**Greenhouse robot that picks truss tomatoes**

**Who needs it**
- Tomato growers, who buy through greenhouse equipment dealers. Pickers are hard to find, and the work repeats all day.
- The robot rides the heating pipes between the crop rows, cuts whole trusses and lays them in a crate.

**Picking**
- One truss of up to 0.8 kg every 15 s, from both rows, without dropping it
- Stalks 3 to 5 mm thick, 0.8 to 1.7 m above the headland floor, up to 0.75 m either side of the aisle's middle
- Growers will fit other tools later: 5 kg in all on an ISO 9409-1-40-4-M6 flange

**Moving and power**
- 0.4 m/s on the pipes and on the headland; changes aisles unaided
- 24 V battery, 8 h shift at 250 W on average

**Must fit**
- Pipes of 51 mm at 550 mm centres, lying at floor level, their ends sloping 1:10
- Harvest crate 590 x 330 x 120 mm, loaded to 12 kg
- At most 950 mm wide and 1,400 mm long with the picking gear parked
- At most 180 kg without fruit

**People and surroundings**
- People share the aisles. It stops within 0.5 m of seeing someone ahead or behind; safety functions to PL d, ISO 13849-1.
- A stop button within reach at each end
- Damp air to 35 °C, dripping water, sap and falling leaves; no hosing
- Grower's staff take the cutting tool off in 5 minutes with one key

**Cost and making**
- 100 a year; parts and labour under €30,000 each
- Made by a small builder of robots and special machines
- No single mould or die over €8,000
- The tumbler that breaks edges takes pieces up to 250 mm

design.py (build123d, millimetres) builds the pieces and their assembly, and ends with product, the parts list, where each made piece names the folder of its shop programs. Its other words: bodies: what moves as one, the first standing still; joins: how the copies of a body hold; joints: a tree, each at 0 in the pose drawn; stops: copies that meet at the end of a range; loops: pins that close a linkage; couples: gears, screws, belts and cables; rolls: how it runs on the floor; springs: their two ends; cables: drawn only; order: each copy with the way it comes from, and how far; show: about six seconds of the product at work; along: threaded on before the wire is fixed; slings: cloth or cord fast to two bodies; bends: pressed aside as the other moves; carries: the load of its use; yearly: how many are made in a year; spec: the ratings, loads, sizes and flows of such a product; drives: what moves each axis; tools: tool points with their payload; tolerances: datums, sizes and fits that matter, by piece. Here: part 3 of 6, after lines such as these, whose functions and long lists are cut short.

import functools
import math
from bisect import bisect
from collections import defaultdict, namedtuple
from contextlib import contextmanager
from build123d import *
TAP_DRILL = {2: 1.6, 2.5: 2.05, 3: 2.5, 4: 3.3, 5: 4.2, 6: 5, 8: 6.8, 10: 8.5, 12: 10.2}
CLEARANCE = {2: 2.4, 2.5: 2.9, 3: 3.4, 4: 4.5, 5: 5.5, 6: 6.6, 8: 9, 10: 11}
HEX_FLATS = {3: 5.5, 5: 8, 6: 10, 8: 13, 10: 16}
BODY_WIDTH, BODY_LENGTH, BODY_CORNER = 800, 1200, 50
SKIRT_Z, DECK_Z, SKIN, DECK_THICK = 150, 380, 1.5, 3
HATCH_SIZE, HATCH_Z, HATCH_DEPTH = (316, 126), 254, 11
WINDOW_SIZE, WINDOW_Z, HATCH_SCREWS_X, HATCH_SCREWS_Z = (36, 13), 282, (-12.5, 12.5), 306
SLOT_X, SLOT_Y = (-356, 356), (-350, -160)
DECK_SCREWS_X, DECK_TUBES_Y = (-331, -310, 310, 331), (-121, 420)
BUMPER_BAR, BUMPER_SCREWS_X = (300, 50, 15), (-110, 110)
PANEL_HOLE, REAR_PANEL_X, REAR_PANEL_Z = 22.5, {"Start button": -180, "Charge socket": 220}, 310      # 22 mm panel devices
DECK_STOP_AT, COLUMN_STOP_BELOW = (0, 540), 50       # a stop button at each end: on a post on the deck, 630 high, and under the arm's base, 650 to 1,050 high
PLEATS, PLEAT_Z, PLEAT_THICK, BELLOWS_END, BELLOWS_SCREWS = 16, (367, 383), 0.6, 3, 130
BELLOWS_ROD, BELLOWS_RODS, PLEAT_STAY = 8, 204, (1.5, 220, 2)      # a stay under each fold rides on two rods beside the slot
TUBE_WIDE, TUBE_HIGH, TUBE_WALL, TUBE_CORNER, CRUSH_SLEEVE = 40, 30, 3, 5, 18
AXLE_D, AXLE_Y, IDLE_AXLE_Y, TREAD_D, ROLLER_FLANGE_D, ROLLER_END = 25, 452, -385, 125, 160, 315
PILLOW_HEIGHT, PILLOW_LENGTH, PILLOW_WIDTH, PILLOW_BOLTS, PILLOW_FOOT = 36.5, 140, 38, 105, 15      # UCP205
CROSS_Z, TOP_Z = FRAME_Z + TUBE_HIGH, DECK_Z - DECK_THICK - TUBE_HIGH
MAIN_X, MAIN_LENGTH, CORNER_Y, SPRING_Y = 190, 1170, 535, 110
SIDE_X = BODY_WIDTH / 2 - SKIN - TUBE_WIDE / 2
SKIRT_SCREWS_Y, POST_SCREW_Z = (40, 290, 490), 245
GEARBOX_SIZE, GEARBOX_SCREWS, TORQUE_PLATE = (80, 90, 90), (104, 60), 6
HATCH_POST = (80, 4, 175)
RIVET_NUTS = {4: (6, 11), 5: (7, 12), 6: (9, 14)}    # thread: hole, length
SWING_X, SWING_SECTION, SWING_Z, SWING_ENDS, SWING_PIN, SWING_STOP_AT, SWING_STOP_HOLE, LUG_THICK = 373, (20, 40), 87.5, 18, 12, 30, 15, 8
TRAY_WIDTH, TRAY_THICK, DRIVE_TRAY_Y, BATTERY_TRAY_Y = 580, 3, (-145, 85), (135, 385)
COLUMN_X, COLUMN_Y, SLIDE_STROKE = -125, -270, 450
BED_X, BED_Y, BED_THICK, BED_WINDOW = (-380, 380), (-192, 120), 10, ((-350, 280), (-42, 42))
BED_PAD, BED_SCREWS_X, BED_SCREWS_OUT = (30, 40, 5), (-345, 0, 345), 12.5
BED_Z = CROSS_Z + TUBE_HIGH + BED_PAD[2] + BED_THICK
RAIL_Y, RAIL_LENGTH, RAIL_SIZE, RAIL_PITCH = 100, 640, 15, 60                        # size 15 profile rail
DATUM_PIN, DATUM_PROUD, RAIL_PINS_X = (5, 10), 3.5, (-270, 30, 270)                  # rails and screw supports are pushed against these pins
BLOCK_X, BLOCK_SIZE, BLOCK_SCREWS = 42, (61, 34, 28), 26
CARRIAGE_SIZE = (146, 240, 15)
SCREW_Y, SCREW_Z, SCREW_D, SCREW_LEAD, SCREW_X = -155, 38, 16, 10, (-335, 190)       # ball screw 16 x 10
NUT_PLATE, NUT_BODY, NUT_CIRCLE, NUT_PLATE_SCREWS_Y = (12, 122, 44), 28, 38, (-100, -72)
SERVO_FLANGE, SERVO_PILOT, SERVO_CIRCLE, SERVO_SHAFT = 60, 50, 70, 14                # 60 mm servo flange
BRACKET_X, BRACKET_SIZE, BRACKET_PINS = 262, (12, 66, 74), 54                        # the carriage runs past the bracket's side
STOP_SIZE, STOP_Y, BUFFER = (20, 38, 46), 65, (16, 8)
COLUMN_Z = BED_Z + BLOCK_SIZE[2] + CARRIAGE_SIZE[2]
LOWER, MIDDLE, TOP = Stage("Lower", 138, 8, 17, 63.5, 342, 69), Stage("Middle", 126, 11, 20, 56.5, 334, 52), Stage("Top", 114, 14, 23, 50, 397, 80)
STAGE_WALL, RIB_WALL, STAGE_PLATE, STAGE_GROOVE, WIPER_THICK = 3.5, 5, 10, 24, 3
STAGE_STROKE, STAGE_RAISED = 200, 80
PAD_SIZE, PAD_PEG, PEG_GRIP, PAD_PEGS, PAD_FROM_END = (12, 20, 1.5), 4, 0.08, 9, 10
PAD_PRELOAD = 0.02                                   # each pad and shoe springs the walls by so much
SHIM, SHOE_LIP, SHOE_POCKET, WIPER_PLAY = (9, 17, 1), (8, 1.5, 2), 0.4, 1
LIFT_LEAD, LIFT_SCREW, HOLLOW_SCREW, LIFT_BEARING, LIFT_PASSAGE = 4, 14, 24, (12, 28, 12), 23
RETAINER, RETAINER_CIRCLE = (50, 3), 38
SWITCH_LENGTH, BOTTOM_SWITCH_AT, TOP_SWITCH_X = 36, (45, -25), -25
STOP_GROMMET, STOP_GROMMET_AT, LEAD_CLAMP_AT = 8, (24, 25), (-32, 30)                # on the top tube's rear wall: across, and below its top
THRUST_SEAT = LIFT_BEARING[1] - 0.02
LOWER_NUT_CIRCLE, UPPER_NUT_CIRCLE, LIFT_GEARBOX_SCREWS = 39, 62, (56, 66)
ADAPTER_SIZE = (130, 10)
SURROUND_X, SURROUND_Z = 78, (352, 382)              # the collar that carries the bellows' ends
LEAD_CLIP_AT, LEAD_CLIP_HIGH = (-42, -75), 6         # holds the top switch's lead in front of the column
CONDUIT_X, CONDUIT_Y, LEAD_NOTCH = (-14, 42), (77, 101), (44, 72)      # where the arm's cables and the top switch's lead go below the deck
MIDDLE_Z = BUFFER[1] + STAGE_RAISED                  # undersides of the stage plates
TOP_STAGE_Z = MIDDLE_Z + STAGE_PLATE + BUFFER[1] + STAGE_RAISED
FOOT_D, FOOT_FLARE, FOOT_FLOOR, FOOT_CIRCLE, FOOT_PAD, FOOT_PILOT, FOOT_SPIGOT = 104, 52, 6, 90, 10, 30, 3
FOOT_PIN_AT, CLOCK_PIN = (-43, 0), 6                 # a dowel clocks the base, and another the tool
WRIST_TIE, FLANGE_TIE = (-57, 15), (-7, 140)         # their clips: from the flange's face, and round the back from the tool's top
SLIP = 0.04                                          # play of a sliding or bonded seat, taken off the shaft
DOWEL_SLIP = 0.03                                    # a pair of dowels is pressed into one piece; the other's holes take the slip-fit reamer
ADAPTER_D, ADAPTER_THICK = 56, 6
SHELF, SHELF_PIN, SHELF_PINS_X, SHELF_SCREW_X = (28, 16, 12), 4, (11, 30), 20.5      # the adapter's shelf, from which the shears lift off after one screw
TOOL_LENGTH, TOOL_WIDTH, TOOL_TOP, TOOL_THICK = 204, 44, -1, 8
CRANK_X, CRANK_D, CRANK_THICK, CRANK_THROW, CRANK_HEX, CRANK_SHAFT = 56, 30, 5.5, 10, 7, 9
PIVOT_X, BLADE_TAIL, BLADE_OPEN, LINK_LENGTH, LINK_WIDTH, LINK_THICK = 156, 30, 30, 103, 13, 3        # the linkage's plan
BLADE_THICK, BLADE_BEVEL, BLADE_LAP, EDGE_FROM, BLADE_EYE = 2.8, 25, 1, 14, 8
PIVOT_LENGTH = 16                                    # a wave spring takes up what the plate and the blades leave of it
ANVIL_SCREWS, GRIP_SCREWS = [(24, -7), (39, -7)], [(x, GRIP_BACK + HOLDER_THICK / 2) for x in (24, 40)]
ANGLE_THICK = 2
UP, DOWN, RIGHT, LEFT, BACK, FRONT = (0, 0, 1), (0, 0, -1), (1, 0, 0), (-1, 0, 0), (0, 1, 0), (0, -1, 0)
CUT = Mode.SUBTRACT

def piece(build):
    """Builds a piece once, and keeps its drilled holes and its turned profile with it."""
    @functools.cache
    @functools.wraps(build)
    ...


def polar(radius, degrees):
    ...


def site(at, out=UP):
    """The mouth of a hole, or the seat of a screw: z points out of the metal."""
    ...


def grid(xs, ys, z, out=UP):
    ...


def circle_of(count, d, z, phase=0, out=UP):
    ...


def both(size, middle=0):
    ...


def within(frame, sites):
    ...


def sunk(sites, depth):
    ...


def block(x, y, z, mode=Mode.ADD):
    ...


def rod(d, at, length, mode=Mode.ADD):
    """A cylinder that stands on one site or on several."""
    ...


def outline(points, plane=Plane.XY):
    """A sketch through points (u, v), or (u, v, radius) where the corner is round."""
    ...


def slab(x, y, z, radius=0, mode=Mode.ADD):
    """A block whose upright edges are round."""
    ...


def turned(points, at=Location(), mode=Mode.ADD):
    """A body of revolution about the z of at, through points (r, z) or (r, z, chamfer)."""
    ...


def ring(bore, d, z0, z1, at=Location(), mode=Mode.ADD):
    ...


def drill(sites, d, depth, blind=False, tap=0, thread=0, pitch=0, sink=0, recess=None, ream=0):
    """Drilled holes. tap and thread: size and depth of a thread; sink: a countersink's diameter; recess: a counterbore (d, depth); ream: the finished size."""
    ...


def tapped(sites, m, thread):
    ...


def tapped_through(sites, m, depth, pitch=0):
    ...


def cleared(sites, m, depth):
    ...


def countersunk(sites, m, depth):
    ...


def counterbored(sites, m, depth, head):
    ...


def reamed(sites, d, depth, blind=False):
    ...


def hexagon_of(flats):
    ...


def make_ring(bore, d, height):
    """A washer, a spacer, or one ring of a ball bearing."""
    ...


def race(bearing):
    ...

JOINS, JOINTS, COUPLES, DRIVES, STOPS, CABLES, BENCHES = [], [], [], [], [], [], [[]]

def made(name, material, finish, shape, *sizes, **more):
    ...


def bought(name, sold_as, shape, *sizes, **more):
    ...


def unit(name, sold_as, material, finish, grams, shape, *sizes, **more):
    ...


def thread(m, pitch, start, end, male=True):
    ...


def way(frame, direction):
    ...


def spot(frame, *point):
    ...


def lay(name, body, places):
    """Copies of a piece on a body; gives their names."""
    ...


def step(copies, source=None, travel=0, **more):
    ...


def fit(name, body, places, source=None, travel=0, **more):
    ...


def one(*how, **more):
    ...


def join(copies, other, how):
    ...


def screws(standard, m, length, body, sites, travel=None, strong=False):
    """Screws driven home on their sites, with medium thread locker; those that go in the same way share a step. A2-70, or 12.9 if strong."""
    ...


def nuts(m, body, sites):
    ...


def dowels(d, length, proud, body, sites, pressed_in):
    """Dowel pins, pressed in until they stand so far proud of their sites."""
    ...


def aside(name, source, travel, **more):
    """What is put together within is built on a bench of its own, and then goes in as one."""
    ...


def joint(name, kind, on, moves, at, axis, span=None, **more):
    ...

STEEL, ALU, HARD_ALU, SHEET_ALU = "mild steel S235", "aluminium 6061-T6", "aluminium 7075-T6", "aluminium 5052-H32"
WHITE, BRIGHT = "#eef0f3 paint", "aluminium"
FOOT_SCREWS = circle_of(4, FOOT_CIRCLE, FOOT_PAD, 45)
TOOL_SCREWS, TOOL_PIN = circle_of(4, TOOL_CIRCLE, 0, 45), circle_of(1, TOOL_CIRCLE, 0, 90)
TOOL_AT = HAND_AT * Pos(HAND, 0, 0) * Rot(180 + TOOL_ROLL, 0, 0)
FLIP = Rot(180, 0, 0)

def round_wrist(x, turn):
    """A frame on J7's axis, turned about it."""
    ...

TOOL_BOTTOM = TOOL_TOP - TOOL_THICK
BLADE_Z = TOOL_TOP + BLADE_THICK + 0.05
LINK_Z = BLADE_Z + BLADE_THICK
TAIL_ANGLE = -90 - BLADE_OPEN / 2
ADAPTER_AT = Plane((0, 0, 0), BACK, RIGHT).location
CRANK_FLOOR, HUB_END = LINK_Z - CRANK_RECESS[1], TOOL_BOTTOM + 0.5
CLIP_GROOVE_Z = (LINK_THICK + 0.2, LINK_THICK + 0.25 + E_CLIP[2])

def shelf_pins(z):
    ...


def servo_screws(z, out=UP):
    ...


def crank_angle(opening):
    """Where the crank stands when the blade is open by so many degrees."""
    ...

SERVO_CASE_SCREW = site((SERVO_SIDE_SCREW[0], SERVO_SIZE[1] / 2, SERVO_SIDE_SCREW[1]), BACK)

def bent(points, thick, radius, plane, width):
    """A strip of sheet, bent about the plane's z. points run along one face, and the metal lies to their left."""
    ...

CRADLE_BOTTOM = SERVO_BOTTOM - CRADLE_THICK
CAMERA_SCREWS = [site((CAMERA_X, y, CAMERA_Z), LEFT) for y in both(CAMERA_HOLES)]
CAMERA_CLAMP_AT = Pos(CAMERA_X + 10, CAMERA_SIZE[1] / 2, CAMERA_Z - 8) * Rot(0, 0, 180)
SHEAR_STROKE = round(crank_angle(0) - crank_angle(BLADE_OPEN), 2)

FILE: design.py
def build_tool():
    at, up, down, ahead = TOOL_AT, way(TOOL_AT, UP), way(TOOL_AT, DOWN), way(TOOL_AT, RIGHT)
    shaft_at = at * Pos(CRANK_X, 0, 0) * Rot(0, 0, crank_angle(BLADE_OPEN))
    blade_at = at * Pos(PIVOT_X, 0, BLADE_Z) * Rot(0, 0, BLADE_OPEN)
    crank_pin, tail_pin = shaft_at * Pos(CRANK_THROW, 0, LINK_Z), blade_at * Pos(*polar(BLADE_TAIL, TAIL_ANGLE), BLADE_THICK)
    link_at = Plane(crank_pin.position, tail_pin.position - crank_pin.position, up).location * Pos(0, 0, 0.1)
    with aside("tool adapter", ahead, 20):
        adapter = one("Tool adapter", "tool", at * ADAPTER_AT)
        dowels(CLOCK_PIN, 12, 6, "tool", [at * ADAPTER_AT * s * FLIP for s in TOOL_PIN], adapter)
        dowels(SHELF_PIN, 16, 5, "tool", within(at, shelf_pins(TOOL_BOTTOM)), adapter)
    screws("ISO4762", 6, 14, "tool", within(at * ADAPTER_AT, sunk(TOOL_SCREWS, -ADAPTER_THICK)), 45)
    with aside("shears", None, 0, path=[list(way(at, (0, 0, 6))), list(way(at, (90, 0, 0)))]):
        plate = one("Tool plate", "tool", at)
        join(fit("Crank bush", "tool", at * Pos(CRANK_X, 0, TOOL_BOTTOM), up, 15), plate, "press")
        servo = step(lay("Shear servo", "tool", at) + lay("Shear servo shaft", "crank", shaft_at), down, 30)
        screws("ISO7380", 3, 6, "tool", [at * SERVO_CASE_SCREW])
        screws("ISO10642", 3, 14, "tool", within(at, servo_screws(TOOL_TOP)))
        fit("Counter blade", "tool", at * Pos(PIVOT_X, 0, TOOL_TOP), up, 15)
        screws("ISO10642", 3, 10, "tool", within(at, [site((PIVOT_X + x, y, TOOL_TOP + BLADE_THICK)) for x, y in ANVIL_SCREWS]))
        with aside("crank", up, 25):
            crank = one("Crank", "crank", shaft_at)
            pins = fit("Link pin", "crank", crank_pin, up, 15)
        fit("Crank washer", "crank", shaft_at * Pos(0, 0, CRANK_FLOOR + 0.05), up, 15)
        screws("ISO7380", 3, 8, "crank", [shaft_at * Pos(0, 0, CRANK_FLOOR + 0.85)])
        with aside("blade", up, 25):
            blade = one("Blade", "blade", blade_at)
            pins = pins + fit("Link pin", "blade", tail_pin, up, 15)
            holder = one("Grip holder", "blade", blade_at, down, 15)
            screws("ISO10642", 3, 10, "blade", within(blade_at, [site((x, y, BLADE_THICK)) for x, y in GRIP_SCREWS]))
            join(fit("Grip pad", "blade", blade_at, way(blade_at, FRONT), 15), holder, "glue")
        fit("Shear link", "shear link", link_at, up, 15)
        for pin, lever, body, place in zip(pins, (crank, blade), ("crank", "blade"), (crank_pin, tail_pin)):
            join(pin, lever, "press")
            join(fit("Link clip", body, place * Pos(0, 0, CLIP_GROOVE_Z[0] + 0.02), way(place, LEFT), 12), pin, "snap")
        fit("Blade spring", "tool", at * Pos(PIVOT_X, 0, LINK_Z), up, 10)
        fit("Blade pivot", "tool", at * Pos(PIVOT_X, 0, TOOL_BOTTOM + PIVOT_LENGTH), up, 40)
        under = at * site((PIVOT_X, 0, TOOL_BOTTOM), DOWN)
        fit("Pivot washer", "tool", under, down, 20)
        nuts(6, "tool", sunk([under], -1.6))
        fit("Tool cradle", "tool", at, down, 40)
        with aside("camera", down, 30):
            fit("Camera angle", "tool", at)
            camera = one("Depth camera", "tool", at, ahead, 15)
            screws("ISO7380", 3, 6, "tool", within(at, sunk(CAMERA_SCREWS, -ANGLE_THICK)))
            join(fit("Lead clamp", "tool", at * CAMERA_CLAMP_AT, way(at, BACK), 15), camera, "glue")
        screws("ISO7380", 3, 10, "tool", within(at, servo_screws(CRADLE_BOTTOM - ANGLE_THICK, DOWN)[:2] + servo_screws(CRADLE_BOTTOM, DOWN)[2:]))
    screws("ISO10642", 5, 16, "tool", [at * site((SHELF_SCREW_X, 0, TOOL_TOP))])
    join(fit("Wrist tie", "wrist", round_wrist(*WRIST_TIE), in_place="tied"), "Wrist link-1", "tie")
    join(fit("Flange tie", "tool", round_wrist(*FLANGE_TIE), in_place="tied"), "Tool flange-1", "tie")
    joint("shears", "hinge", "tool", "crank", spot(shaft_at, 0, 0, TOOL_BOTTOM), up, (SHEAR_STROKE, 0))
    joint("shear link", "hinge", "crank", "shear link", spot(link_at, 0, 0, 1.5), up)
    joint("blade", "hinge", "tool", "blade", spot(blade_at, 0, 0, 1.5), up)
    # The crank's 3 N m gives about 350 N at the middle of the edge. When the edges meet, the pad is 0.25 into the jaw's lands and 0.45 off the bottom of its grooves:
    # at 12 N a mm it then presses a stalk of 2.5 with 25 N and one of 5.7 with 63 N or more. Wet, at a friction of 0.35 a side, that holds 17 N, against a truss of 8 N.
    DRIVES.append({"joint": "shears", "by": servo, "rated": 3, "peak": 6, "speed": 240})
    return {"between": ["shear link", "blade"], "at": spot(link_at, LINK_LENGTH, 0, 1.5), "axis": list(up)}


# ================================================================ lifting column
SIDES = [Rot(0, 0, 90 * k) for k in range(4)]


def ports(stage, z, out=UP):
    return grid(both(2 * stage.port), both(2 * stage.port), z, out)


def stage_section(stage):
    """The extruded section: a square tube with a screw port in each corner, two fine grooves a face, and two tracks behind it."""
    with BuildSketch() as section_:
        RectangleRounded(stage.width, stage.width, stage.corner)
        RectangleRounded(stage.width - 2 * STAGE_WALL, stage.width - 2 * STAGE_WALL, stage.inner, mode=CUT)
        with PolarLocations((stage.width - RIB_WALL) / 2, 4):
            Rectangle(RIB_WALL, stage.rib)
        with GridLocations(2 * stage.port, 2 * stage.port, 2, 2):
            Circle(TAP_DRILL[4] / 2, mode=CUT)
        with PolarLocations(stage.width / 2 + 0.4, 4):
            with GridLocations(0, stage.width - 2 * STAGE_GROOVE, 1, 2):
                Circle(1, mode=CUT)
    return section_.sketch


def tracks(stage):
    """Across the inside of a wall: the pads run against its solid corners, where it does not dish."""
    return both(stage.width - 2 * (STAGE_WALL + stage.inner) - PAD_SIZE[0] - 1)


def pad_places(stage):
    """Pads round the foot of a moving stage; a pad's y is up, and its pegs point to its -z."""
    return [side * Plane((stage.width / 2, y, PAD_FROM_END), BACK, RIGHT).location for side in SIDES for y in tracks(LOWER if stage is MIDDLE else MIDDLE)]


def shoe_places(stage):
    """Shoes hang inside the top of an outer stage; a shoe's y is up, and its z points inward from the wall."""
    return [side * Plane((stage.width / 2 - STAGE_WALL, y, stage.length - PAD_SIZE[1] / 2), FRONT, LEFT).location for side in SIDES for y in tracks(stage)]


def on_rear_wall(stage, x, z):
    return site((x, stage.width / 2, z), BACK)


TOP_SWITCH_SITE = on_rear_wall(LOWER, TOP_SWITCH_X, BUFFER[1] + STAGE_STROKE - 4)      # it loses sight of the middle stage 1 to 3 mm before the stroke ends
COLUMN_STOP_SITE = site((0, -TOP.width / 2, TOP.length - COLUMN_STOP_BELOW), FRONT)
STOP_GROMMET_SITE = on_rear_wall(TOP, STOP_GROMMET_AT[0], TOP.length - STOP_GROMMET_AT[1])


def surround_screws(x):
    """Under the bellows' ends, into the thick corners of the tube."""
    return [site((side * x, y, SURROUND_Z[1] - 10 - COLUMN_Z), (side, 0, 0)) for side in (-1, 1) for y in both(114)]


@piece
def make_stage_tube(stage):
    with BuildPart() as tube:
        extrude(stage_section(stage), stage.length)
        for s in ports(stage, 0, DOWN) + ports(stage, stage.length):
            drill([s], TAP_DRILL[4], 20, True, 4, 17)
        if stage is LOWER:
            tapped_through(surround_screws(stage.width / 2), 4, 8)
            tapped_through([TOP_SWITCH_SITE], 8, RIB_WALL, 1)
        else:
            drill([pad * site((0, y, 0)) for pad in pad_places(stage) for y in both(PAD_PEGS)], PAD_PEG, RIB_WALL)
        if stage is TOP:
            drill([COLUMN_STOP_SITE], PANEL_HOLE, RIB_WALL)
            drill([STOP_GROMMET_SITE], STOP_GROMMET, RIB_WALL)
    return tube.part


@piece
def make_guide_pad():
    """Its pegs reach through a shim into the tube's wall."""
    length, height, thick = PAD_SIZE
    with BuildPart() as pad:
        slab(both(length), both(height), (0, thick + PAD_PRELOAD), 3)
        rod(PAD_PEG + PEG_GRIP, grid((0,), both(PAD_PEGS), 0, DOWN), SHIM[2] + STAGE_WALL - 0.1)
    return pad.part


@piece
def make_guide_shoe():
    """Hangs by its lip on the tube's end, with a shim in the pocket of its back; it is drawn out once the wiper is lifted."""
    (length, height, thick), (lip_length, lip_height, lip_reach), back = PAD_SIZE, SHOE_LIP, SHIM[2] - SHOE_POCKET
    with BuildPart() as shoe:
        block(both(length), (-height / 2, height / 2 + lip_height), (back, SHIM[2] + thick + PAD_PRELOAD))
        block(both(lip_length), (height / 2, height / 2 + lip_height), (-lip_reach, back))
        slab(both(SHIM[0] + 0.2), both(SHIM[1] + 0.2), (back, SHIM[2]), 3, CUT)
    return shoe.part


@piece
def make_shim():
    """Under each pad and shoe. It is stocked from 0.5 to 1.4 thick in steps of 0.05; on the tubes as extruded, or worn, the first that leaves no play is taken."""
    length, height, thick = SHIM
    with BuildPart() as shim:
        slab(both(length), both(height), (0, thick), 3)
        drill(grid((0,), both(PAD_PEGS), thick), PAD_PEG + 0.3, thick)
    return shim.part


def wiper_pockets(stage):
    """Across the pockets that take the lips of opposite shoes."""
    return stage.width - 2 * (STAGE_WALL - SHOE_LIP[2] - 0.1)


@piece
def make_wiper(stage, inner):
    """Closes the top of a stage, and keeps its shoes in place."""
    opening, reach = inner.width + WIPER_PLAY, wiper_pockets(stage)
    with BuildPart() as wiper:
        slab(both(stage.width), both(stage.width), (0, WIPER_THICK), stage.corner)
        slab(both(opening), both(opening), (0, WIPER_THICK), inner.corner, CUT)
        for track in tracks(stage):
            pocket = both(reach), both(PAD_SIZE[0] + 0.1, track)
            for x, y in (pocket, pocket[::-1]):
                slab(x, y, (0, SHOE_LIP[1]), 2, CUT)
        drill(ports(stage, WIPER_THICK), 4.3, WIPER_THICK)
    return wiper.part


def nut_screws(stage, z, out=UP):
    return circle_of(4, LOWER_NUT_CIRCLE if stage is MIDDLE else UPPER_NUT_CIRCLE, z, 45, out)


@piece
def make_stage_plate(stage):
    """The floor of a moving stage, which carries its nut."""
    with BuildPart() as plate:
        slab(both(stage.width - 1), both(stage.width - 1), (0, STAGE_PLATE), stage.corner - 0.5)
        rod(22.5 if stage is MIDDLE else 50, site((0, 0, 0)), STAGE_PLATE, CUT)
        cleared(ports(stage, STAGE_PLATE), 4, STAGE_PLATE)
        (cleared if stage is MIDDLE else tapped_through)(nut_screws(stage, STAGE_PLATE), 4, STAGE_PLATE)
    return plate.part


@piece
def make_arm_adapter():
    width, thick = ADAPTER_SIZE
    with BuildPart() as plate:
        slab(both(width), both(width), (-thick, 0), 8)
        rod(FOOT_PILOT - SLIP, site((0, 0, 0)), FOOT_SPIGOT)
        counterbored(ports(TOP, 0), 4, thick, 4.5)
        tapped_through(sunk(FOOT_SCREWS, FOOT_PAD), 6, thick)
        reamed([site((*FOOT_PIN_AT, 0))], CLOCK_PIN, thick)
    return plate.part


# The telescopic screw: the inner screw turns the hollow one by a spline, and each lifts its stage by the same lead.
NUT_TOP, UPPER_NUT_TOP = STAGE_PLATE + 20, STAGE_PLATE + 38


LIFT_THREAD = (-LIFT_BEARING[2], -LIFT_BEARING[2] - 10)      # M12 x 1, for the nut under its bearing


@piece
def make_lift_screw():
    end, seat, (start, run_out) = BUFFER[1] + NUT_TOP + STAGE_STROKE, LIFT_BEARING[0] / 2 + 0.005, LIFT_THREAD
    with BuildPart() as screw:
        turned([(0, -55), (5, -55, 0.5), (5, run_out), (6, run_out, 0.4), (6, start), (seat, start), (seat, 0), (LIFT_SCREW / 2, 0), (LIFT_SCREW / 2, end), (8.5, end), (8.5, end + 10), (0, end + 10)])
        block(both(12), (4, 6), (-55, run_out - 3), CUT)
    return screw.part


@piece
def make_bearing_nut():
    """Its nose touches the inner ring only."""
    with BuildPart() as nut:
        turned([(6, 0), (8.4, 0), (8.4, 1), (10.5, 1), (10.5, 8), (6, 8)])
    return nut.part


def retainer_screws(z):
    return circle_of(4, RETAINER_CIRCLE, z)


@piece
def make_bearing_retainer():
    """Holds the thrust bearing's outer ring down in the carriage."""
    d, thick = RETAINER
    with BuildPart() as plate:
        ring(LIFT_PASSAGE, d, 0, thick)
        countersunk(retainer_screws(thick), 4, thick)
    return plate.part


@piece
def make_lower_nut():
    z = STAGE_PLATE
    with BuildPart() as nut:
        turned([(7.05, z - 5), (11, z - 5), (11, z), (24, z), (24, z + 5), (15, z + 5), (15, NUT_TOP + 10), (12.05, NUT_TOP + 10), (12.05, NUT_TOP + 6), (13.55, NUT_TOP + 6), (13.55, NUT_TOP), (7.05, NUT_TOP)])
        tapped_through(nut_screws(MIDDLE, z + 5), 4, 5)
    return nut.part


@piece
def make_hollow_screw():
    end, r = STAGE_PLATE + BUFFER[1] + UPPER_NUT_TOP + STAGE_STROKE, HOLLOW_SCREW / 2
    with BuildPart() as screw:
        turned([(8.55, NUT_TOP + 0.05), (13.5, NUT_TOP + 0.05), (13.5, NUT_TOP + 5.95), (r, NUT_TOP + 5.95), (r, end), (r + 2, end), (r + 2, end + 6), (8.55, end + 6)])
    return screw.part


@piece
def make_upper_nut():
    z = STAGE_PLATE
    with BuildPart() as nut:
        turned([(15.5, z), (36, z), (36, z + 5), (19, z + 5), (19, UPPER_NUT_TOP), (12.05, UPPER_NUT_TOP), (12.05, z + 13), (15.5, z + 13)])
        cleared(nut_screws(TOP, z + 5), 4, 5)
    return nut.part


def gearmotor_screws(z):
    return grid(both(LIFT_GEARBOX_SCREWS[0]), both(LIFT_GEARBOX_SCREWS[1]), z, DOWN)


@piece
def make_lift_gearmotor():
    top = -CARRIAGE_SIZE[2]
    with BuildPart() as case:
        slab(both(68), both(78), (top - 6, top), 5)
        slab(both(66), both(52), (top - 45, top - 6), 8)
        rod(44, site((-33, 14, top - 23), LEFT), 74)
        rod(34, site((-107, 14, top - 23), LEFT), 12)      # absolute encoder, and the plug
        turned([(0, top), (12, top), (12, top - 8), (8.05, top - 8), (8.05, top - 10), (12.05, top - 10), (12.05, top - 30), (8.05, top - 30), (8.05, top - 45), (0, top - 45)], mode=CUT)
        cleared(gearmotor_screws(top - 6), 5, 6)
    return case.part


@piece
def make_lift_output():
    top = -CARRIAGE_SIZE[2]
    with BuildPart() as sleeve:
        turned([(5, top - 8), (8, top - 8), (8, top - 10.05), (12, top - 10.05), (12, top - 29.95), (8, top - 29.95), (8, top - 42), (5, top - 42)])
        block(both(7), (4, 5.5), (top - 42, top - 11))
    return sleeve.part


@piece
def make_buffer():
    d, height = BUFFER
    with BuildPart() as buffer:
        turned([(0, 0), (d / 2, 0), (0.42 * d, -height), (0, -height)])
    return buffer.part


SURROUND_Y = tuple(y - COLUMN_Y + gap for y, gap in zip(SLOT_Y, (1, -1)))
SLOT_MIDDLE = sum(SLOT_Y) / 2
BELLOWS_SCREW_Z = TOP_Z + TUBE_HIGH / 2


def bellows_screws(x, out):
    return [site((x, y, BELLOWS_SCREW_Z), out) for y in both(BELLOWS_SCREWS, SLOT_MIDDLE)]


LEAD_CLIP_SITE = site((*LEAD_CLIP_AT, SURROUND_Z[1] - COLUMN_Z))


@piece
def make_lead_clip():
    with BuildPart() as clip:
        slab((-4.5, 8.5), both(7), (0, 1), 1)
        block((4.5, 7.5), both(3), (1, LEAD_CLIP_HIGH - 2.5))
        ring(4.2, 6.5, 4.5, 7.5, site((0, 0, LEAD_CLIP_HIGH), RIGHT))
        drill([site((0, 0, 1))], 3.2, 1)
    return clip.part


@piece
def make_column_surround():
    """Travels in the slot with the column; it carries the bellows' ends and leads the cables below the deck."""
    z0, z1 = (z - COLUMN_Z for z in SURROUND_Z)
    bore = LOWER.width + 0.6
    with BuildPart() as collar:
        slab(both(2 * SURROUND_X), SURROUND_Y, (z0, z1), 2)
        slab(both(bore), both(bore), (z0, z1), LOWER.corner, CUT)
        for x in ((-70, -46), (-42, CONDUIT_X[0] - 4), (CONDUIT_X[1] + 4, 70)):
            slab(x, (bore / 2 + 4, SURROUND_Y[1] - 4), (z0, z1 - 4), 3, CUT)
        slab(CONDUIT_X, CONDUIT_Y, (z0, z1), 6, CUT)
        block(LEAD_NOTCH, (SURROUND_Y[0], -bore / 2 - 2), (z0, z1), CUT)
        counterbored(surround_screws(SURROUND_X), 4, SURROUND_X - bore / 2, SURROUND_X - bore / 2 - 4.2)
        for x, out in ((-SURROUND_X, LEFT), (SURROUND_X, RIGHT)):
            drill(within(Pos(0, -COLUMN_Y, -COLUMN_Z), bellows_screws(x, out)), 2.3, 7.2)
        drill([LEAD_CLIP_SITE], 2.3, 9.5)
    return collar.part


# ================================================================ cross slide
RAIL_SCREWS_X = [RAIL_PITCH * k for k in range(-5, 6)]
BED_SCREWS = grid(BED_SCREWS_X, both(2 * (RAIL_Y + BED_SCREWS_OUT)), 0)
SUPPORT_LENGTH, SUPPORTS = 60, {"Floating": (SCREW_X[0] - 10, 20, 10), "Fixed": (SCREW_X[1] + 12.5, 25, 12)}      # middle, width, bore
COUPLING_X, COUPLING_LENGTH, LOCK_NUT_X = 226, 34, SCREW_X[1] + SUPPORTS["Fixed"][1]
DATUM_PINS = (grid(RAIL_PINS_X, both(2 * RAIL_Y, -(RAIL_SIZE + DATUM_PIN[0]) / 2), 0)
              + grid([x for x, _, _ in SUPPORTS.values()], (SCREW_Y + (SUPPORT_LENGTH + DATUM_PIN[0]) / 2,), 0))
GUARD_X, GUARD_Y, GUARD_Z, GUARD_FOOT = (LOCK_NUT_X + 1, BRACKET_X - 1), (BED_Y[0], SCREW_Y + 21), (11, 57), 14      # the hood over the coupling
GUARD_SCREWS = grid(both(26, sum(GUARD_X) / 2), (GUARD_Y[1] + GUARD_FOOT / 2 + 1,), SKIN)
STOP_X = (SLIDE_STROKE + CARRIAGE_SIZE[0]) / 2 + BUFFER[1] + STOP_SIZE[0] / 2
STOP_PLACES = [Pos(STOP_X, STOP_Y, 0), Pos(-STOP_X, STOP_Y, 0) * Rot(0, 0, 180)]
STOP_SCREWS = grid((0,), both(18), 0, DOWN)
BRACKET_AT = Pos(BRACKET_X + BRACKET_SIZE[0] / 2, SCREW_Y, 0)
BRACKET_SCREWS = grid((0,), both(28), 0, DOWN)
BRACKET_PIN_HOLES = grid((0,), both(BRACKET_PINS), 0, DOWN)
BRACKET_DOWELS = within(BRACKET_AT, grid((0,), both(BRACKET_PINS), 0))
BOTTOM_SWITCH_SITE = site((*BOTTOM_SWITCH_AT, -CARRIAGE_SIZE[2]), DOWN)
EDGE_Z = BLOCK_SIZE[2] + CARRIAGE_SIZE[2] / 2
CHAIN_BRACKET_SCREWS = [site((x, CARRIAGE_SIZE[1] / 2, -CARRIAGE_SIZE[2] / 2), BACK) for x in (-10, 18)]


def along_screw(x, out=RIGHT):
    return Plane((x, SCREW_Y, SCREW_Z), BACK, out).location


def support_screws(x, z):
    return grid((x,), both(46, SCREW_Y), z)


def block_screws(z):
    return [site((x + u, y + v, z)) for x in both(2 * BLOCK_X) for y in both(2 * RAIL_Y) for u in both(BLOCK_SCREWS) for v in both(BLOCK_SCREWS)]


@piece
def make_slide_bed():
    with BuildPart() as bed:
        slab(BED_X, BED_Y, (-BED_THICK, 0), 10)
        slab(*BED_WINDOW, (-BED_THICK, 0), 10, CUT)
        tapped_through(grid(RAIL_SCREWS_X, both(2 * RAIL_Y), 0), 4, BED_THICK)
        tapped_through([s for x, _, _ in SUPPORTS.values() for s in support_screws(x, 0)], 5, BED_THICK)
        tapped_through(sunk(GUARD_SCREWS, SKIN), 4, BED_THICK)
        counterbored(BED_SCREWS, 5, BED_THICK, 5.5)
        reamed(DATUM_PINS + BRACKET_DOWELS, DATUM_PIN[0], 7.5, blind=True)
        for at, sites in ((BRACKET_AT, BRACKET_SCREWS), *((at, STOP_SCREWS) for at in STOP_PLACES)):
            cleared([site(s.position) for s in within(at, sites)], 5, BED_THICK)
    return bed.part


def rail_outline(play):
    r = RAIL_SIZE / 2 + play
    half = [(r, 0), (r, 6), (r - 2, 8), (r - 2, 9.5), (r, 11.5), (r, RAIL_SIZE + play)]
    return half + [(-u, v) for u, v in half[::-1]]


@piece
def make_profile_rail():
    with BuildPart() as rail:
        extrude(outline(rail_outline(0), Plane.YZ), RAIL_LENGTH / 2, both=True)
        drill(grid(RAIL_SCREWS_X, (0,), RAIL_SIZE), 4.5, RAIL_SIZE, recess=(7.5, 5.3))
    return rail.part


@piece
def make_rail_block():
    length, width, height = BLOCK_SIZE
    with BuildPart() as runner:
        block(both(40), both(width), (4.3, height))
        block(both(length), both(width - 1), (4.3, height - 1))
        extrude(outline(rail_outline(0.05), Plane.YZ), length, both=True, mode=CUT)
        tapped(grid(both(BLOCK_SCREWS), both(BLOCK_SCREWS), height), 4, 6)
    return runner.part


@piece
def make_carriage():
    length, width, thick = CARRIAGE_SIZE
    with BuildPart() as plate:
        block(both(length), both(width), (-thick, 0))
        turned([(0, 0), (THRUST_SEAT / 2, 0), (THRUST_SEAT / 2, -LIFT_BEARING[2]), (LIFT_PASSAGE / 2, -LIFT_BEARING[2]), (LIFT_PASSAGE / 2, -thick), (0, -thick)], mode=CUT)
        counterbored(block_screws(0), 4, thick, 5.5)
        counterbored(ports(LOWER, -thick, DOWN), 4, thick, 5)
        tapped_through([site((*tuple(s.position)[:2], 0)) for s in gearmotor_screws(0)], 5, thick)
        tapped_through(retainer_screws(0), 4, thick)
        tapped_through([site((*BOTTOM_SWITCH_AT, 0))], 8, thick, 1)
        tapped([site((-length / 2, y, -thick / 2), LEFT) for y in NUT_PLATE_SCREWS_Y], 5, 9.5)
        tapped(CHAIN_BRACKET_SCREWS, 4, 8.5)
    return plate.part


def ball_nut_screws(x):
    return within(along_screw(x, LEFT), circle_of(4, NUT_CIRCLE, 0, 45))


@piece
def make_nut_plate():
    """The nut floats in it, and so follows the screw; its screws are tightened with the carriage at the fixed support."""
    thick, length, height = NUT_PLATE
    with BuildPart() as plate:
        block((-thick, 0), (SCREW_Y - 27, SCREW_Y - 27 + length), both(height, SCREW_Z))
        rod(NUT_BODY + 0.5, along_screw(-thick), thick, CUT)
        tapped_through(ball_nut_screws(-thick), 5, thick)
        cleared([site((-thick, y, EDGE_Z), LEFT) for y in NUT_PLATE_SCREWS_Y], 5, thick)
    return plate.part


@piece
def make_ball_nut():
    with BuildPart() as nut:
        turned([(SCREW_D / 2 + 0.05, -10), (24, -10), (24, 0), (NUT_BODY / 2, 0), (NUT_BODY / 2, 47), (SCREW_D / 2 + 0.05, 47)])
        for y in ((-25, -20), (20, 25)):
            block(both(50), y, (-10, 0), CUT)
        cleared(circle_of(4, NUT_CIRCLE, 0, 45), 5, 10)
    return nut.part


@piece
def make_ball_screw():
    start, end = SCREW_X
    with BuildPart() as screw:
        turned([(0, start - 17), (5.005, start - 17, 0.4), (5.005, start), (SCREW_D / 2, start), (SCREW_D / 2, end), (6.005, end), (6.005, LOCK_NUT_X), (6, LOCK_NUT_X), (6, COUPLING_X - 1, 0.4), (5, COUPLING_X - 1), (5, COUPLING_X + 15, 0.4), (0, COUPLING_X + 15)])
        block(both(10), (4.5, 6), (COUPLING_X, COUPLING_X + 15), CUT)
    return screw.part


@piece
def make_screw_support(width):
    with BuildPart() as support:
        block(both(width), both(SUPPORT_LENGTH, SCREW_Y), (0, 34))
        block(both(width), both(34, SCREW_Y), (0, SCREW_Z + 18))
        turned([(0, -width), (9.05, -width), (9.05, -5), (12.05, -5), (12.05, 5), (9.05, 5), (9.05, width), (0, width)], along_screw(0), CUT)
        cleared(support_screws(0, 34), 5, 34)
    return support.part


@piece
def make_support_bearing(width, bore):
    with BuildPart() as inner:
        turned([(bore / 2, -width / 2), (9, -width / 2), (9, -4.95), (12, -4.95), (12, 4.95), (9, 4.95), (9, width / 2), (bore / 2, width / 2)])
    return inner.part


COUPLING_SCREWS = [site((0, 15, z), BACK) for z in (7, COUPLING_LENGTH - 7)]


@piece
def make_coupling():
    with BuildPart() as coupling:
        turned([(5, 0), (15, 0, 0.5), (15, 12), (13.5, 12), (13.5, 22), (15, 22), (15, COUPLING_LENGTH, 0.5), (SERVO_SHAFT / 2, COUPLING_LENGTH), (SERVO_SHAFT / 2, 16), (5, 16)])
        tapped_through(COUPLING_SCREWS, 4, 10.6)
    return coupling.part


@piece
def make_coupling_guard():
    """Keeps fingers and cables off the turning coupling."""
    (near, far), (hem, height) = GUARD_Y, GUARD_Z
    with BuildPart() as guard:
        bent([(far + GUARD_FOOT, SKIN), (far, SKIN), (far, height), (near, height), (near, hem)], SKIN, SKIN, Plane.YZ.offset(GUARD_X[0]), GUARD_X[1] - GUARD_X[0])
        cleared(GUARD_SCREWS, 4, SKIN)
    return guard.part


def servo_flange_screws(z, out=UP):
    return circle_of(4, SERVO_CIRCLE, z, 45, out)


@piece
def make_motor_bracket():
    thick, width, height = BRACKET_SIZE
    axis = Pos(0, -SCREW_Y, 0) * along_screw(thick / 2)
    with BuildPart() as bracket:
        block(both(thick), both(width), (0, height))
        rod(SERVO_PILOT, axis * Pos(0, 0, -thick), thick, CUT)
        tapped_through(within(axis, servo_flange_screws(0)), 5, thick)
        tapped(BRACKET_SCREWS, 5, 11.5)
        reamed(BRACKET_PIN_HOLES, DATUM_PIN[0] + DOWEL_SLIP, 7, blind=True)
    return bracket.part


def servo_plugs(length):
    """Motor and brake, then encoder."""
    return [site((0, SERVO_FLANGE / 2 + 10, length - z), BACK) for z in (45, 14)]

def servo_body(length, at=Location()):
    """A 60 mm servo, from its flange toward +z, with its brake, encoder and plugs."""
    plane, half = Plane(at), SERVO_FLANGE / 2
    extrude(outline([(u * half, v * half, 3) for u, v in ((-1, -1), (1, -1), (1, 1), (-1, 1))], plane), 8, dir=plane.z_dir)
    corner = [(half, -12), (half, 12), (22, 18), (18, 22)]
    waist = [(u * c - v * s, u * s + v * c) for c, s in ((1, 0), (0, 1), (-1, 0), (0, -1)) for u, v in corner]
    extrude(outline(waist, plane.offset(8)), length - 8, dir=plane.z_dir)
    rod(14, sunk(within(at, servo_plugs(length)), 10), 10)


SLIDE_SERVO_LENGTH = 112


@piece
def make_slide_servo():
    with BuildPart() as case:
        servo_body(SLIDE_SERVO_LENGTH)
        rod(SERVO_PILOT - SLIP, site((0, 0, 0), DOWN), 3)
        turned([(0, -3), (7.05, -3), (7.05, 12), (16.05, 12), (16.05, 55), (0, 55)], mode=CUT)
        cleared(servo_flange_screws(8), 5, 8)
    return case.part


@piece
def make_slide_servo_shaft():
    with BuildPart() as shaft:
        turned([(0, -30), (SERVO_SHAFT / 2, -30, 0.5), (SERVO_SHAFT / 2, 12.05), (16, 12.05), (16, 54.95), (0, 54.95)])
        block(both(14), (6.5, 8), (-30, -10), CUT)
    return shaft.part


SWITCH_SITE, SWITCH_PROUD = site((STOP_SIZE[0] / 2, -11, EDGE_Z), RIGHT), BUFFER[1] - 4


@piece
def make_stop_block():
    thick, width, height = STOP_SIZE
    with BuildPart() as stop:
        block(both(thick), both(width), (0, height))
        tapped(STOP_SCREWS, 5, 11.5)
        tapped_through([SWITCH_SITE], 8, thick, 1)
    return stop.part


@piece
def make_limit_switch():
    """z = 0 is its face. Set by its thread to switch 2 mm before the stroke ends."""
    with BuildPart() as switch:
        rod(8, site((0, 0, 0)), SWITCH_LENGTH)
    return switch.part


@piece
def make_switch_nut():
    with BuildPart() as nut:
        extrude(hexagon_of(HEX_FLATS[8]), 4)
        rod(8, site((0, 0, 0)), 4, CUT)
    return nut.part


TELESCOPE = f"telescopic lead screw Tr{LIFT_SCREW}x{LIFT_LEAD} in Tr{HOLLOW_SCREW}x{LIFT_LEAD}, with thrust bearing, stroke {2 * STAGE_STROKE}"
LIFT_MOTOR = "DC motor 24 V 100 W with worm gear 15:1, 3 N m at 225 rpm, brake, multi-turn absolute encoder and terminals for two limit switches"
THRUST_BEARING = "double row angular contact ball bearing 3001-2RS, {} x {} x {}".format(*LIFT_BEARING)
BALL_SCREW = f"ball screw {SCREW_D} x {SCREW_LEAD} with flanged nut, ends machined"
SLIDE_SERVO = "servo motor 60 flange, 24 V 200 W, 0.64 N m, with brake and encoder"
GUIDE = f"profile rail guide HGH15, {RAIL_LENGTH} long, two sealed blocks"
for stage, inner in ((LOWER, MIDDLE), (MIDDLE, TOP), (TOP, None)):
    made(f"{stage.name} column tube", "aluminium 6063-T6", BRIGHT, make_stage_tube, stage)
    if inner:
        made(f"{stage.name} wiper", "acetal (POM)", "#55575c plastic", make_wiper, stage, inner)
        made(f"{inner.name} stage plate", ALU, BRIGHT, make_stage_plate, inner)
made("Guide pad", "acetal (POM)", "#d4d6da plastic", make_guide_pad)
made("Guide shoe", "acetal (POM)", "#d4d6da plastic", make_guide_shoe)
made("Shim", "stainless steel 304", "stainless steel", make_shim)
made("Bearing retainer", "stainless steel 304", "stainless steel", make_bearing_retainer)
made("Arm adapter", ALU, BRIGHT, make_arm_adapter)
made("Column surround", "PA12", "#e6e8ec plastic", make_column_surround)
for name, shape in (("Slide bed", make_slide_bed), ("Carriage", make_carriage), ("Nut plate", make_nut_plate), ("Motor bracket", make_motor_bracket), ("Stop block", make_stop_block)):
    made(name, ALU, BRIGHT, shape)
unit("Lift screw", TELESCOPE, "steel", "steel", 340, make_lift_screw, threads=[thread(12, 1, *((0, 0, z) for z in LIFT_THREAD))])
unit("Lower lift nut", TELESCOPE, "bronze", "bronze", 170, make_lower_nut)
unit("Hollow lift screw", TELESCOPE, "steel", "steel", 420, make_hollow_screw)
unit("Upper lift nut", TELESCOPE, "bronze", "bronze", 230, make_upper_nut)
unit("Lift gearmotor", LIFT_MOTOR, "steel", "dark grey paint", 1250, make_lift_gearmotor)
unit("Lift gearmotor output", LIFT_MOTOR, "steel", "steel", 70, make_lift_output)
unit("Thrust bearing inner ring", THRUST_BEARING, "steel", "steel", 8, make_ring, LIFT_BEARING[0], race(LIFT_BEARING), LIFT_BEARING[2])
unit("Thrust bearing outer ring", THRUST_BEARING, "steel", "steel", 22, make_ring, race(LIFT_BEARING) + 0.1, *LIFT_BEARING[1:])
bought("Buffer", "FOOT {}x{}".format(*BUFFER), make_buffer)
unit("Profile rail", GUIDE, "steel", "steel", 930, make_profile_rail)
unit("Rail block", GUIDE, "steel", "steel", 180, make_rail_block)
unit("Ball screw", BALL_SCREW, "steel", "steel", 830, make_ball_screw, threads=[thread(12, 1, (0, 0, LOCK_NUT_X), (0, 0, COUPLING_X - 1))])
unit("Bearing nut", "precision lock nut M12 x 1", "steel", "blackened steel", 14, make_bearing_nut, threads=[thread(12, 1, (0, 0, 0), (0, 0, 8), False)])
made("Coupling guard", SHEET_ALU, BRIGHT, make_coupling_guard)
unit("Ball nut", BALL_SCREW, "steel", "steel", 230, make_ball_nut)
for kind, (_, width, bore) in SUPPORTS.items():
    sold_as = f"{kind.lower()} bearing unit for a screw end of {bore}, centre height {SCREW_Z}"
    unit(f"{kind} support", sold_as, "steel", "blackened steel", 16 * width, make_screw_support, width)
    unit(f"{kind} support bearing", sold_as, "steel", "steel", 2 * width, make_support_bearing, width, bore)
unit("Coupling", f"bellows coupling 30 x {COUPLING_LENGTH}, bores 10 and {SERVO_SHAFT}, 4 N m", "aluminium", BRIGHT, 45, make_coupling)
unit("Slide servo", SLIDE_SERVO, "aluminium", "#1b1b1d paint", 1100, make_slide_servo)
unit("Slide servo shaft", SLIDE_SERVO, "steel", "steel", 250, make_slide_servo_shaft)
unit("Limit switch", "inductive sensor M8, 24 V, range 6 mm on any metal", "brass", "nickel", 13, make_limit_switch, threads=[thread(8, 1, (0, 0, 0), (0, 0, SWITCH_LENGTH))])
unit("Flush limit switch", "inductive sensor M8 for flush mounting, 24 V, range 3 mm on any metal", "brass", "nickel", 13, make_limit_switch, threads=[thread(8, 1, (0, 0, 0), (0, 0, SWITCH_LENGTH))])
unit("Switch nut", "thin nut M8 x 1", "brass", "nickel", 3, make_switch_nut, threads=[thread(8, 1, (0, 0, 0), (0, 0, 4), False)])

BED_AT = Pos(0, COLUMN_Y, BED_Z)
COLUMN_AT = Pos(COLUMN_X, COLUMN_Y, COLUMN_Z)
NUT_PLATE_AT = BED_AT * Pos(COLUMN_X - CARRIAGE_SIZE[0] / 2, 0, 0)


def buffers(body, on, places):
    """Rubber buffers, stuck on; each place's z points out of the face."""
    copies = fit("Buffer", body, [p * FLIP for p in places], way(places[0], UP), 15)
    join(copies, on, "glue")
    return copies


def limit_switch(body, on, at, reach, name="Limit switch"):
    """Set by its thread; its nut and medium thread locker then keep it from turning."""
    switch = fit(name, body, at * Pos(0, 0, -reach), way(at, UP), SWITCH_LENGTH + 4)
    nut = fit("Switch nut", body, at, way(at, UP), SWITCH_LENGTH + 4 - reach)
    join(switch + nut, on, "glue")


def build_slide():
    at = BED_AT
    with aside("slide", None, 0, path=[[0, 0, 10], [BODY_WIDTH, 0, 0]]):
        bed = one("Slide bed", "chassis", at)
        dowels(*DATUM_PIN, DATUM_PROUD, "chassis", within(at, DATUM_PINS + BRACKET_DOWELS), bed)
        fit("Profile rail", "chassis", [at * Pos(0, y, 0) for y in both(2 * RAIL_Y)], UP, 30)
        screws("ISO4762", 4, 16, "chassis", within(at, grid(RAIL_SCREWS_X, both(2 * RAIL_Y), RAIL_SIZE - 5.3)))
        fit("Rail block", "carriage", [at * Pos(x, y, 0) for x in both(2 * BLOCK_X, COLUMN_X) for y in both(2 * RAIL_Y)], LEFT, 320)
        with aside("ball screw", UP, 70):
            nut_at = NUT_PLATE_AT * along_screw(-NUT_PLATE[0])
            screw, nut = step(lay("Ball screw", "ball screw", at * along_screw(0)) + lay("Ball nut", "carriage", nut_at))
            fit("Nut plate", "carriage", NUT_PLATE_AT, RIGHT, 480)
            screws("ISO4762", 5, 20, "carriage", within(NUT_PLATE_AT, ball_nut_screws(-NUT_PLATE[0] - 10)))
            for (kind, (x, _, _)), source in zip(SUPPORTS.items(), (LEFT, RIGHT)):
                inner, _ = step(lay(f"{kind} support bearing", "ball screw", at * along_screw(x)) + lay(f"{kind} support", "chassis", at * Pos(x, 0, 0)), source, 70)
                join(inner, screw, "press")
            fit("Bearing nut", "ball screw", at * along_screw(LOCK_NUT_X), RIGHT, 30)
            fit("Coupling", "ball screw", at * along_screw(COUPLING_X), RIGHT, 30)
        screws("ISO4762", 5, 40, "chassis", within(at, [s for x, _, _ in SUPPORTS.values() for s in support_screws(x, 34)]))
        fit("Motor bracket", "chassis", at * BRACKET_AT, UP, 30)
        screws("ISO4762", 5, 20, "chassis", within(at * BRACKET_AT, sunk(BRACKET_SCREWS, -BED_THICK)))
        motor_at = at * along_screw(BRACKET_X + BRACKET_SIZE[0])
        motor = step(lay("Slide servo", "chassis", motor_at) + lay("Slide servo shaft", "ball screw", motor_at), RIGHT, 50)
        screws("ISO4762", 5, 20, "chassis", within(motor_at, servo_flange_screws(8)))
        screws("ISO4026", 4, 8, "ball screw", [at * along_screw(COUPLING_X) * s * Pos(0, 0, flat + 8 - 15) for s, flat in zip(COUPLING_SCREWS, (4.5, 6.5))])
        fit("Coupling guard", "chassis", at, UP, 70)
        screws("ISO7380", 4, 10, "chassis", within(at, GUARD_SCREWS))
        for place, end in zip(STOP_PLACES, (1, -1)):
            stop = one("Stop block", "chassis", at * place, UP, 30)
            screws("ISO4762", 5, 20, "chassis", within(at * place, sunk(STOP_SCREWS, -BED_THICK)))
            limit_switch("chassis", stop, at * place * SWITCH_SITE, STOP_SIZE[0] + SWITCH_PROUD)
            buffer, = buffers("chassis", stop, [at * place * site((-STOP_SIZE[0] / 2, 6, EDGE_Z), LEFT)])
            STOPS.append({"joint": "slide", "at": end * SLIDE_STROKE / 2 - COLUMN_X, "between": ["Carriage-1", buffer]})
    screws("ISO4762", 5, 12, "chassis", within(at, sunk(BED_SCREWS, 5.5)))
    joint("slide", "slide", "chassis", "carriage", spot(at, COLUMN_X, RAIL_Y, RAIL_SIZE), RIGHT, both(SLIDE_STROKE, -COLUMN_X))
    joint("ball screw", "hinge", "chassis", "ball screw", spot(at, SUPPORTS["Fixed"][0], SCREW_Y, SCREW_Z), RIGHT)
    COUPLES.append({"follows": "ball screw", "drive": "slide", "ratio": -360 / SCREW_LEAD, "between": [screw, nut], "unit": True})
    DRIVES.append({"joint": "slide", "by": motor, "rated": 350, "peak": 1000, "speed": 200, "brake": True})


STAGE_AT = {LOWER: COLUMN_AT, MIDDLE: COLUMN_AT * Pos(0, 0, MIDDLE_Z), TOP: COLUMN_AT * Pos(0, 0, TOP_STAGE_Z)}
TUBE_AT = {stage: at * Pos(0, 0, 0 if stage is LOWER else STAGE_PLATE) for stage, at in STAGE_AT.items()}


def build_column():
    low, middle, top = STAGE_AT.values()
    bodies = {LOWER: "carriage", MIDDLE: "middle stage", TOP: "top stage"}

    def tube(stage):
        with aside(f"{stage.name.lower()} tube", UP, 700):
            shell = one(f"{stage.name} column tube", bodies[stage], TUBE_AT[stage])
            for place in within(TUBE_AT[stage], pad_places(stage)):
                fit("Shim", bodies[stage], place, way(place, UP), 10)
                join(fit("Guide pad", bodies[stage], place * Pos(0, 0, SHIM[2]), way(place, UP), 10), shell, "press")

    def wiper(stage):
        for k, place in enumerate(within(TUBE_AT[stage], shoe_places(stage)), 1):
            with aside(f"{stage.name.lower()} shoe {k}", None, 0, path=[[0, 0, 25], list(way(place, (0, 0, -30)))]):
                fit("Guide shoe", bodies[stage], place)
                fit("Shim", bodies[stage], place, way(place, DOWN), 10)
        fit(f"{stage.name} wiper", bodies[stage], TUBE_AT[stage] * Pos(0, 0, stage.length), UP, 320)
        screws("ISO7380", 4, 12, bodies[stage], within(TUBE_AT[stage], ports(stage, stage.length + WIPER_THICK)))

    with aside("column", UP, 200):
        screw, lower_nut, hollow, upper_nut = step(lay("Lift screw", "lift screw", low) + lay("Lower lift nut", "middle stage", middle)
                                                   + lay("Hollow lift screw", "hollow screw", middle) + lay("Upper lift nut", "top stage", top))
        fit("Top stage plate", "top stage", top, DOWN, 280)
        screws("ISO7380", 4, 12, "top stage", within(top, nut_screws(TOP, STAGE_PLATE + 5)))
        plate = one("Middle stage plate", "middle stage", middle, DOWN, 200)
        screws("ISO7380", 4, 16, "middle stage", within(middle, nut_screws(MIDDLE, 0, DOWN)))
        upper_buffers = buffers("middle stage", plate, within(middle, grid(both(80), (0,), STAGE_PLATE)))
        for stage, at in ((TOP, top), (MIDDLE, middle)):
            tube(stage)
            screws("ISO7380", 4, 25, bodies[stage], within(at, ports(stage, 0, DOWN)))
        wiper(MIDDLE)
        fit("Lower column tube", "carriage", low, UP, 700)
        with aside("carriage", DOWN, 80):
            carriage = one("Carriage", "carriage", low)
            lower_buffers = buffers("carriage", carriage, within(low, grid(both(80), (0,), 0)))
            seat = low * Pos(0, 0, -LIFT_BEARING[2])
            inner, outer = step(lay("Thrust bearing inner ring", "lift screw", seat) + lay("Thrust bearing outer ring", "carriage", seat), UP, 20)
            fit("Bearing retainer", "carriage", low, UP, 15)
            screws("ISO10642", 4, 14, "carriage", within(low, retainer_screws(RETAINER[1])))
            limit_switch("carriage", carriage, low * BOTTOM_SWITCH_SITE, CARRIAGE_SIZE[2] + SWITCH_PROUD)
        fit("Bearing nut", "lift screw", seat * FLIP, DOWN, 50)
        screws("ISO4762", 4, 25, "carriage", within(low, ports(LOWER, 5 - CARRIAGE_SIZE[2], DOWN)))
        motor = step(lay("Lift gearmotor", "carriage", low) + lay("Lift gearmotor output", "lift screw", low), DOWN, 60)
        screws("ISO4762", 5, 20, "carriage", within(low, gearmotor_screws(-CARRIAGE_SIZE[2] - 6)))
        wiper(LOWER)
    screws("ISO4762", 4, 14, "carriage", within(low, block_screws(-5.5)))
    screws("ISO4762", 5, 20, "carriage", [NUT_PLATE_AT * site((-NUT_PLATE[0], y, EDGE_Z), LEFT) for y in NUT_PLATE_SCREWS_Y])
    join(inner, screw, "press")
    join(outer, carriage, "press")
    span = (-STAGE_RAISED, STAGE_STROKE - STAGE_RAISED)
    joint("lift", "slide", "carriage", "middle stage", spot(middle, 0, 0, 100), UP, span)
    joint("lift screw", "hinge", "carriage", "lift screw", spot(low, 0, 0, -4), UP)
    joint("hollow screw", "hinge", "middle stage", "hollow screw", spot(middle, 0, 0, NUT_TOP + 3), UP)
    joint("top stage", "slide", "middle stage", "top stage", spot(top, 0, 0, 100), UP, span)
    COUPLES.extend([{"follows": "lift screw", "drive": "lift", "ratio": -360 / LIFT_LEAD, "between": [screw, lower_nut], "unit": True},
                    {"follows": "hollow screw", "drive": "lift screw", "ratio": 1, "between": [hollow, screw], "unit": True},
                    {"follows": "top stage", "drive": "hollow screw", "ratio": -LIFT_LEAD / 360, "between": [upper_nut, hollow], "unit": True}])
    STOPS.extend([{"joint": "lift", "at": span[0], "between": [plate, lower_buffers[0]]}, {"joint": "lift", "at": span[1], "between": [lower_nut, screw]},
                  {"joint": "top stage", "at": span[0], "between": ["Top stage plate-1", upper_buffers[0]]}, {"joint": "top stage", "at": span[1], "between": [upper_nut, hollow]}])
    # The top stage rises twice as far and as fast as the middle one: 800 N and 30 mm/s at the arm.
    DRIVES.append({"joint": "lift", "by": motor, "rated": 1600, "peak": 2400, "speed": 15, "brake": True})


# ================================================================ welded frame of 40 x 30 x 3 tube; a tube lies along its own x, on z = 0
HALF_TURN = Rot(0, 0, 180)
ALONG_Y = Rot(0, 0, 90)
CROSS_LENGTH, END_LENGTH, TOP_RAIL_LENGTH = BODY_WIDTH - 4, 2 * MAIN_X - TUBE_WIDE, BODY_LENGTH - 2 * BODY_CORNER
TOP_CROSS_LENGTH, POST_LENGTH = 2 * SIDE_X - TUBE_WIDE, TOP_Z - CROSS_Z - TUBE_HIGH
END_Y = (MAIN_LENGTH - TUBE_WIDE) / 2
PIVOT_Y = COLUMN_Y + RAIL_Y
PILLOW_BOLTS_Y = [y + v for y in (IDLE_AXLE_Y, AXLE_Y) for v in both(PILLOW_BOLTS)]
TRAY_SCREWS_Y = {ends: (ends[0] + 15, ends[1] - 12) for ends in (DRIVE_TRAY_Y, BATTERY_TRAY_Y)}


def frame_tube(length):
    with BuildSketch(Plane.YZ) as box:
        with Locations((0, TUBE_HIGH / 2)):
            RectangleRounded(TUBE_WIDE, TUBE_HIGH, TUBE_CORNER)
            RectangleRounded(TUBE_WIDE - 2 * TUBE_WALL, TUBE_HIGH - 2 * TUBE_WALL, TUBE_CORNER - TUBE_WALL, mode=CUT)
    extrude(box.sketch, length / 2, both=True)


def rivet_holes(sites, m):
    drill(sites, RIVET_NUTS[m][0], TUBE_WALL, sink=RIVET_NUTS[m][0] + 1.2)


@piece
def make_rivet_nut(m):
    """Its small head lies flush, at z = 0."""
    d, length = RIVET_NUTS[m]
    with BuildPart() as nut:
        turned([(m / 2, 0), (d / 2 + 0.6, 0), (d / 2 + 0.01, -0.59), (d / 2 + 0.01, -length, 0.3), (m / 2, -length)])
    return nut.part


@piece
def make_main_tube():
    with BuildPart() as tube:
        frame_tube(MAIN_LENGTH)
        drill(grid(PILLOW_BOLTS_Y, (0,), TUBE_HIGH), CRUSH_SLEEVE, TUBE_HIGH)
        rivet_holes(grid(sum(TRAY_SCREWS_Y.values(), ()), (0,), TUBE_HIGH), 4)
    return tube.part


@piece
def make_crush_sleeve():
    """Welded into a main tube, so that a pillow block's bolt doesn't flatten it."""
    bore, r = CLEARANCE[10] / 2, CRUSH_SLEEVE / 2 - 0.05
    with BuildPart() as sleeve:
        turned([(bore, 0), (r, 0, 2), (r, TUBE_HIGH, 2), (bore, TUBE_HIGH)])      # weld chamfers, dressed flush
    return sleeve.part


@piece
def make_tube_plug():
    with BuildPart() as plug:
        slab(both(TUBE_WIDE), both(TUBE_HIGH), (0, 3), TUBE_CORNER)
        slab(both(TUBE_WIDE - 2 * TUBE_WALL + 0.06), both(TUBE_HIGH - 2 * TUBE_WALL + 0.06), (-11, 0), TUBE_CORNER - TUBE_WALL)
        slab(both(TUBE_WIDE - 10), both(TUBE_HIGH - 10), (-11, 0), 1, CUT)
    return plug.part


@piece
def make_end_tube():
    with BuildPart() as tube:
        frame_tube(END_LENGTH)
        rivet_holes(grid(BUMPER_SCREWS_X, (0,), 0, DOWN), 6)
    return tube.part


@piece
def make_corner_cross_tube():
    with BuildPart() as tube:
        frame_tube(CROSS_LENGTH)
    return tube.part


@piece
def make_slide_cross_tube():
    with BuildPart() as tube:
        frame_tube(CROSS_LENGTH)
        drill(grid(BED_SCREWS_X, (BED_SCREWS_OUT,), TUBE_HIGH), 6, TUBE_WALL + 0.1)      # for the tips of the bed's screws
    return tube.part


@piece
def make_bed_pad():
    """The six are milled to one plane after welding, so that the bed takes no twist from the frame."""
    length, width, thick = BED_PAD
    with BuildPart() as pad:
        block(both(length), both(width), (0, thick))
        tapped_through([site((0, BED_SCREWS_OUT, thick))], 5, thick)
    return pad.part


@piece
def make_spring_cross_tube():
    with BuildPart() as tube:
        frame_tube(CROSS_LENGTH)
        tapped_through(grid(both(2 * SWING_X), (0,), 0, DOWN), 8, TUBE_WALL, 1)
    return tube.part


@piece
def make_post():
    with BuildPart() as tube:
        frame_tube(POST_LENGTH)
        rivet_holes([site((POST_SCREW_Z - TOP_Z + POST_LENGTH / 2, TUBE_WIDE / 2, TUBE_HIGH / 2), BACK)], 5)
        drill([site((0, -TUBE_WIDE / 2, TUBE_HIGH / 2), FRONT)], 4, TUBE_WALL)      # vent
    return tube.part


@piece
def make_top_rail():
    with BuildPart() as tube:
        frame_tube(TOP_RAIL_LENGTH)
        rivet_holes([site((end * y, -TUBE_WIDE / 2, TUBE_HIGH / 2), FRONT) for y in SKIRT_SCREWS_Y for end in (-1, 1)], 5)
        rivet_holes([site((y, TUBE_WIDE / 2, TUBE_HIGH / 2), BACK) for y in both(BELLOWS_SCREWS, SLOT_MIDDLE)], 4)
        drill([site((y, TUBE_WIDE / 2, TUBE_HIGH / 2), BACK) for y in both(BELLOWS_RODS, SLOT_MIDDLE)], BELLOWS_ROD + 0.5, TUBE_WIDE)
    return tube.part


@piece
def make_top_cross_tube():
    with BuildPart() as tube:
        frame_tube(TOP_CROSS_LENGTH)
        rivet_holes(grid(DECK_SCREWS_X, (0,), TUBE_HIGH), 5)
    return tube.part


HATCH_POST_Z = SKIRT_Z + 5
HATCH_BACK = HATCH_DEPTH - BODY_LENGTH / 2
RANGER_SCREWS_Z = WINDOW_Z - 17


@piece
def make_hatch_post():
    """Flat; its y is the robot's z."""
    width, thick, height = HATCH_POST
    with BuildPart() as post:
        slab(both(width), (HATCH_POST_Z, HATCH_POST_Z + height), (0, thick), 3)
        slab(both(WINDOW_SIZE[0] + 1), both(WINDOW_SIZE[1] + 1, WINDOW_Z), (0, thick), 6.5, CUT)
        tapped_through(grid(HATCH_SCREWS_X, (HATCH_SCREWS_Z,), thick), 4, thick)
        tapped_through(grid(HATCH_SCREWS_X, (RANGER_SCREWS_Z,), thick), 3, thick)
    return post.part


def gearbox_screws(z, out=UP):
    return grid(both(GEARBOX_SCREWS[0]), both(GEARBOX_SCREWS[1]), z, out)
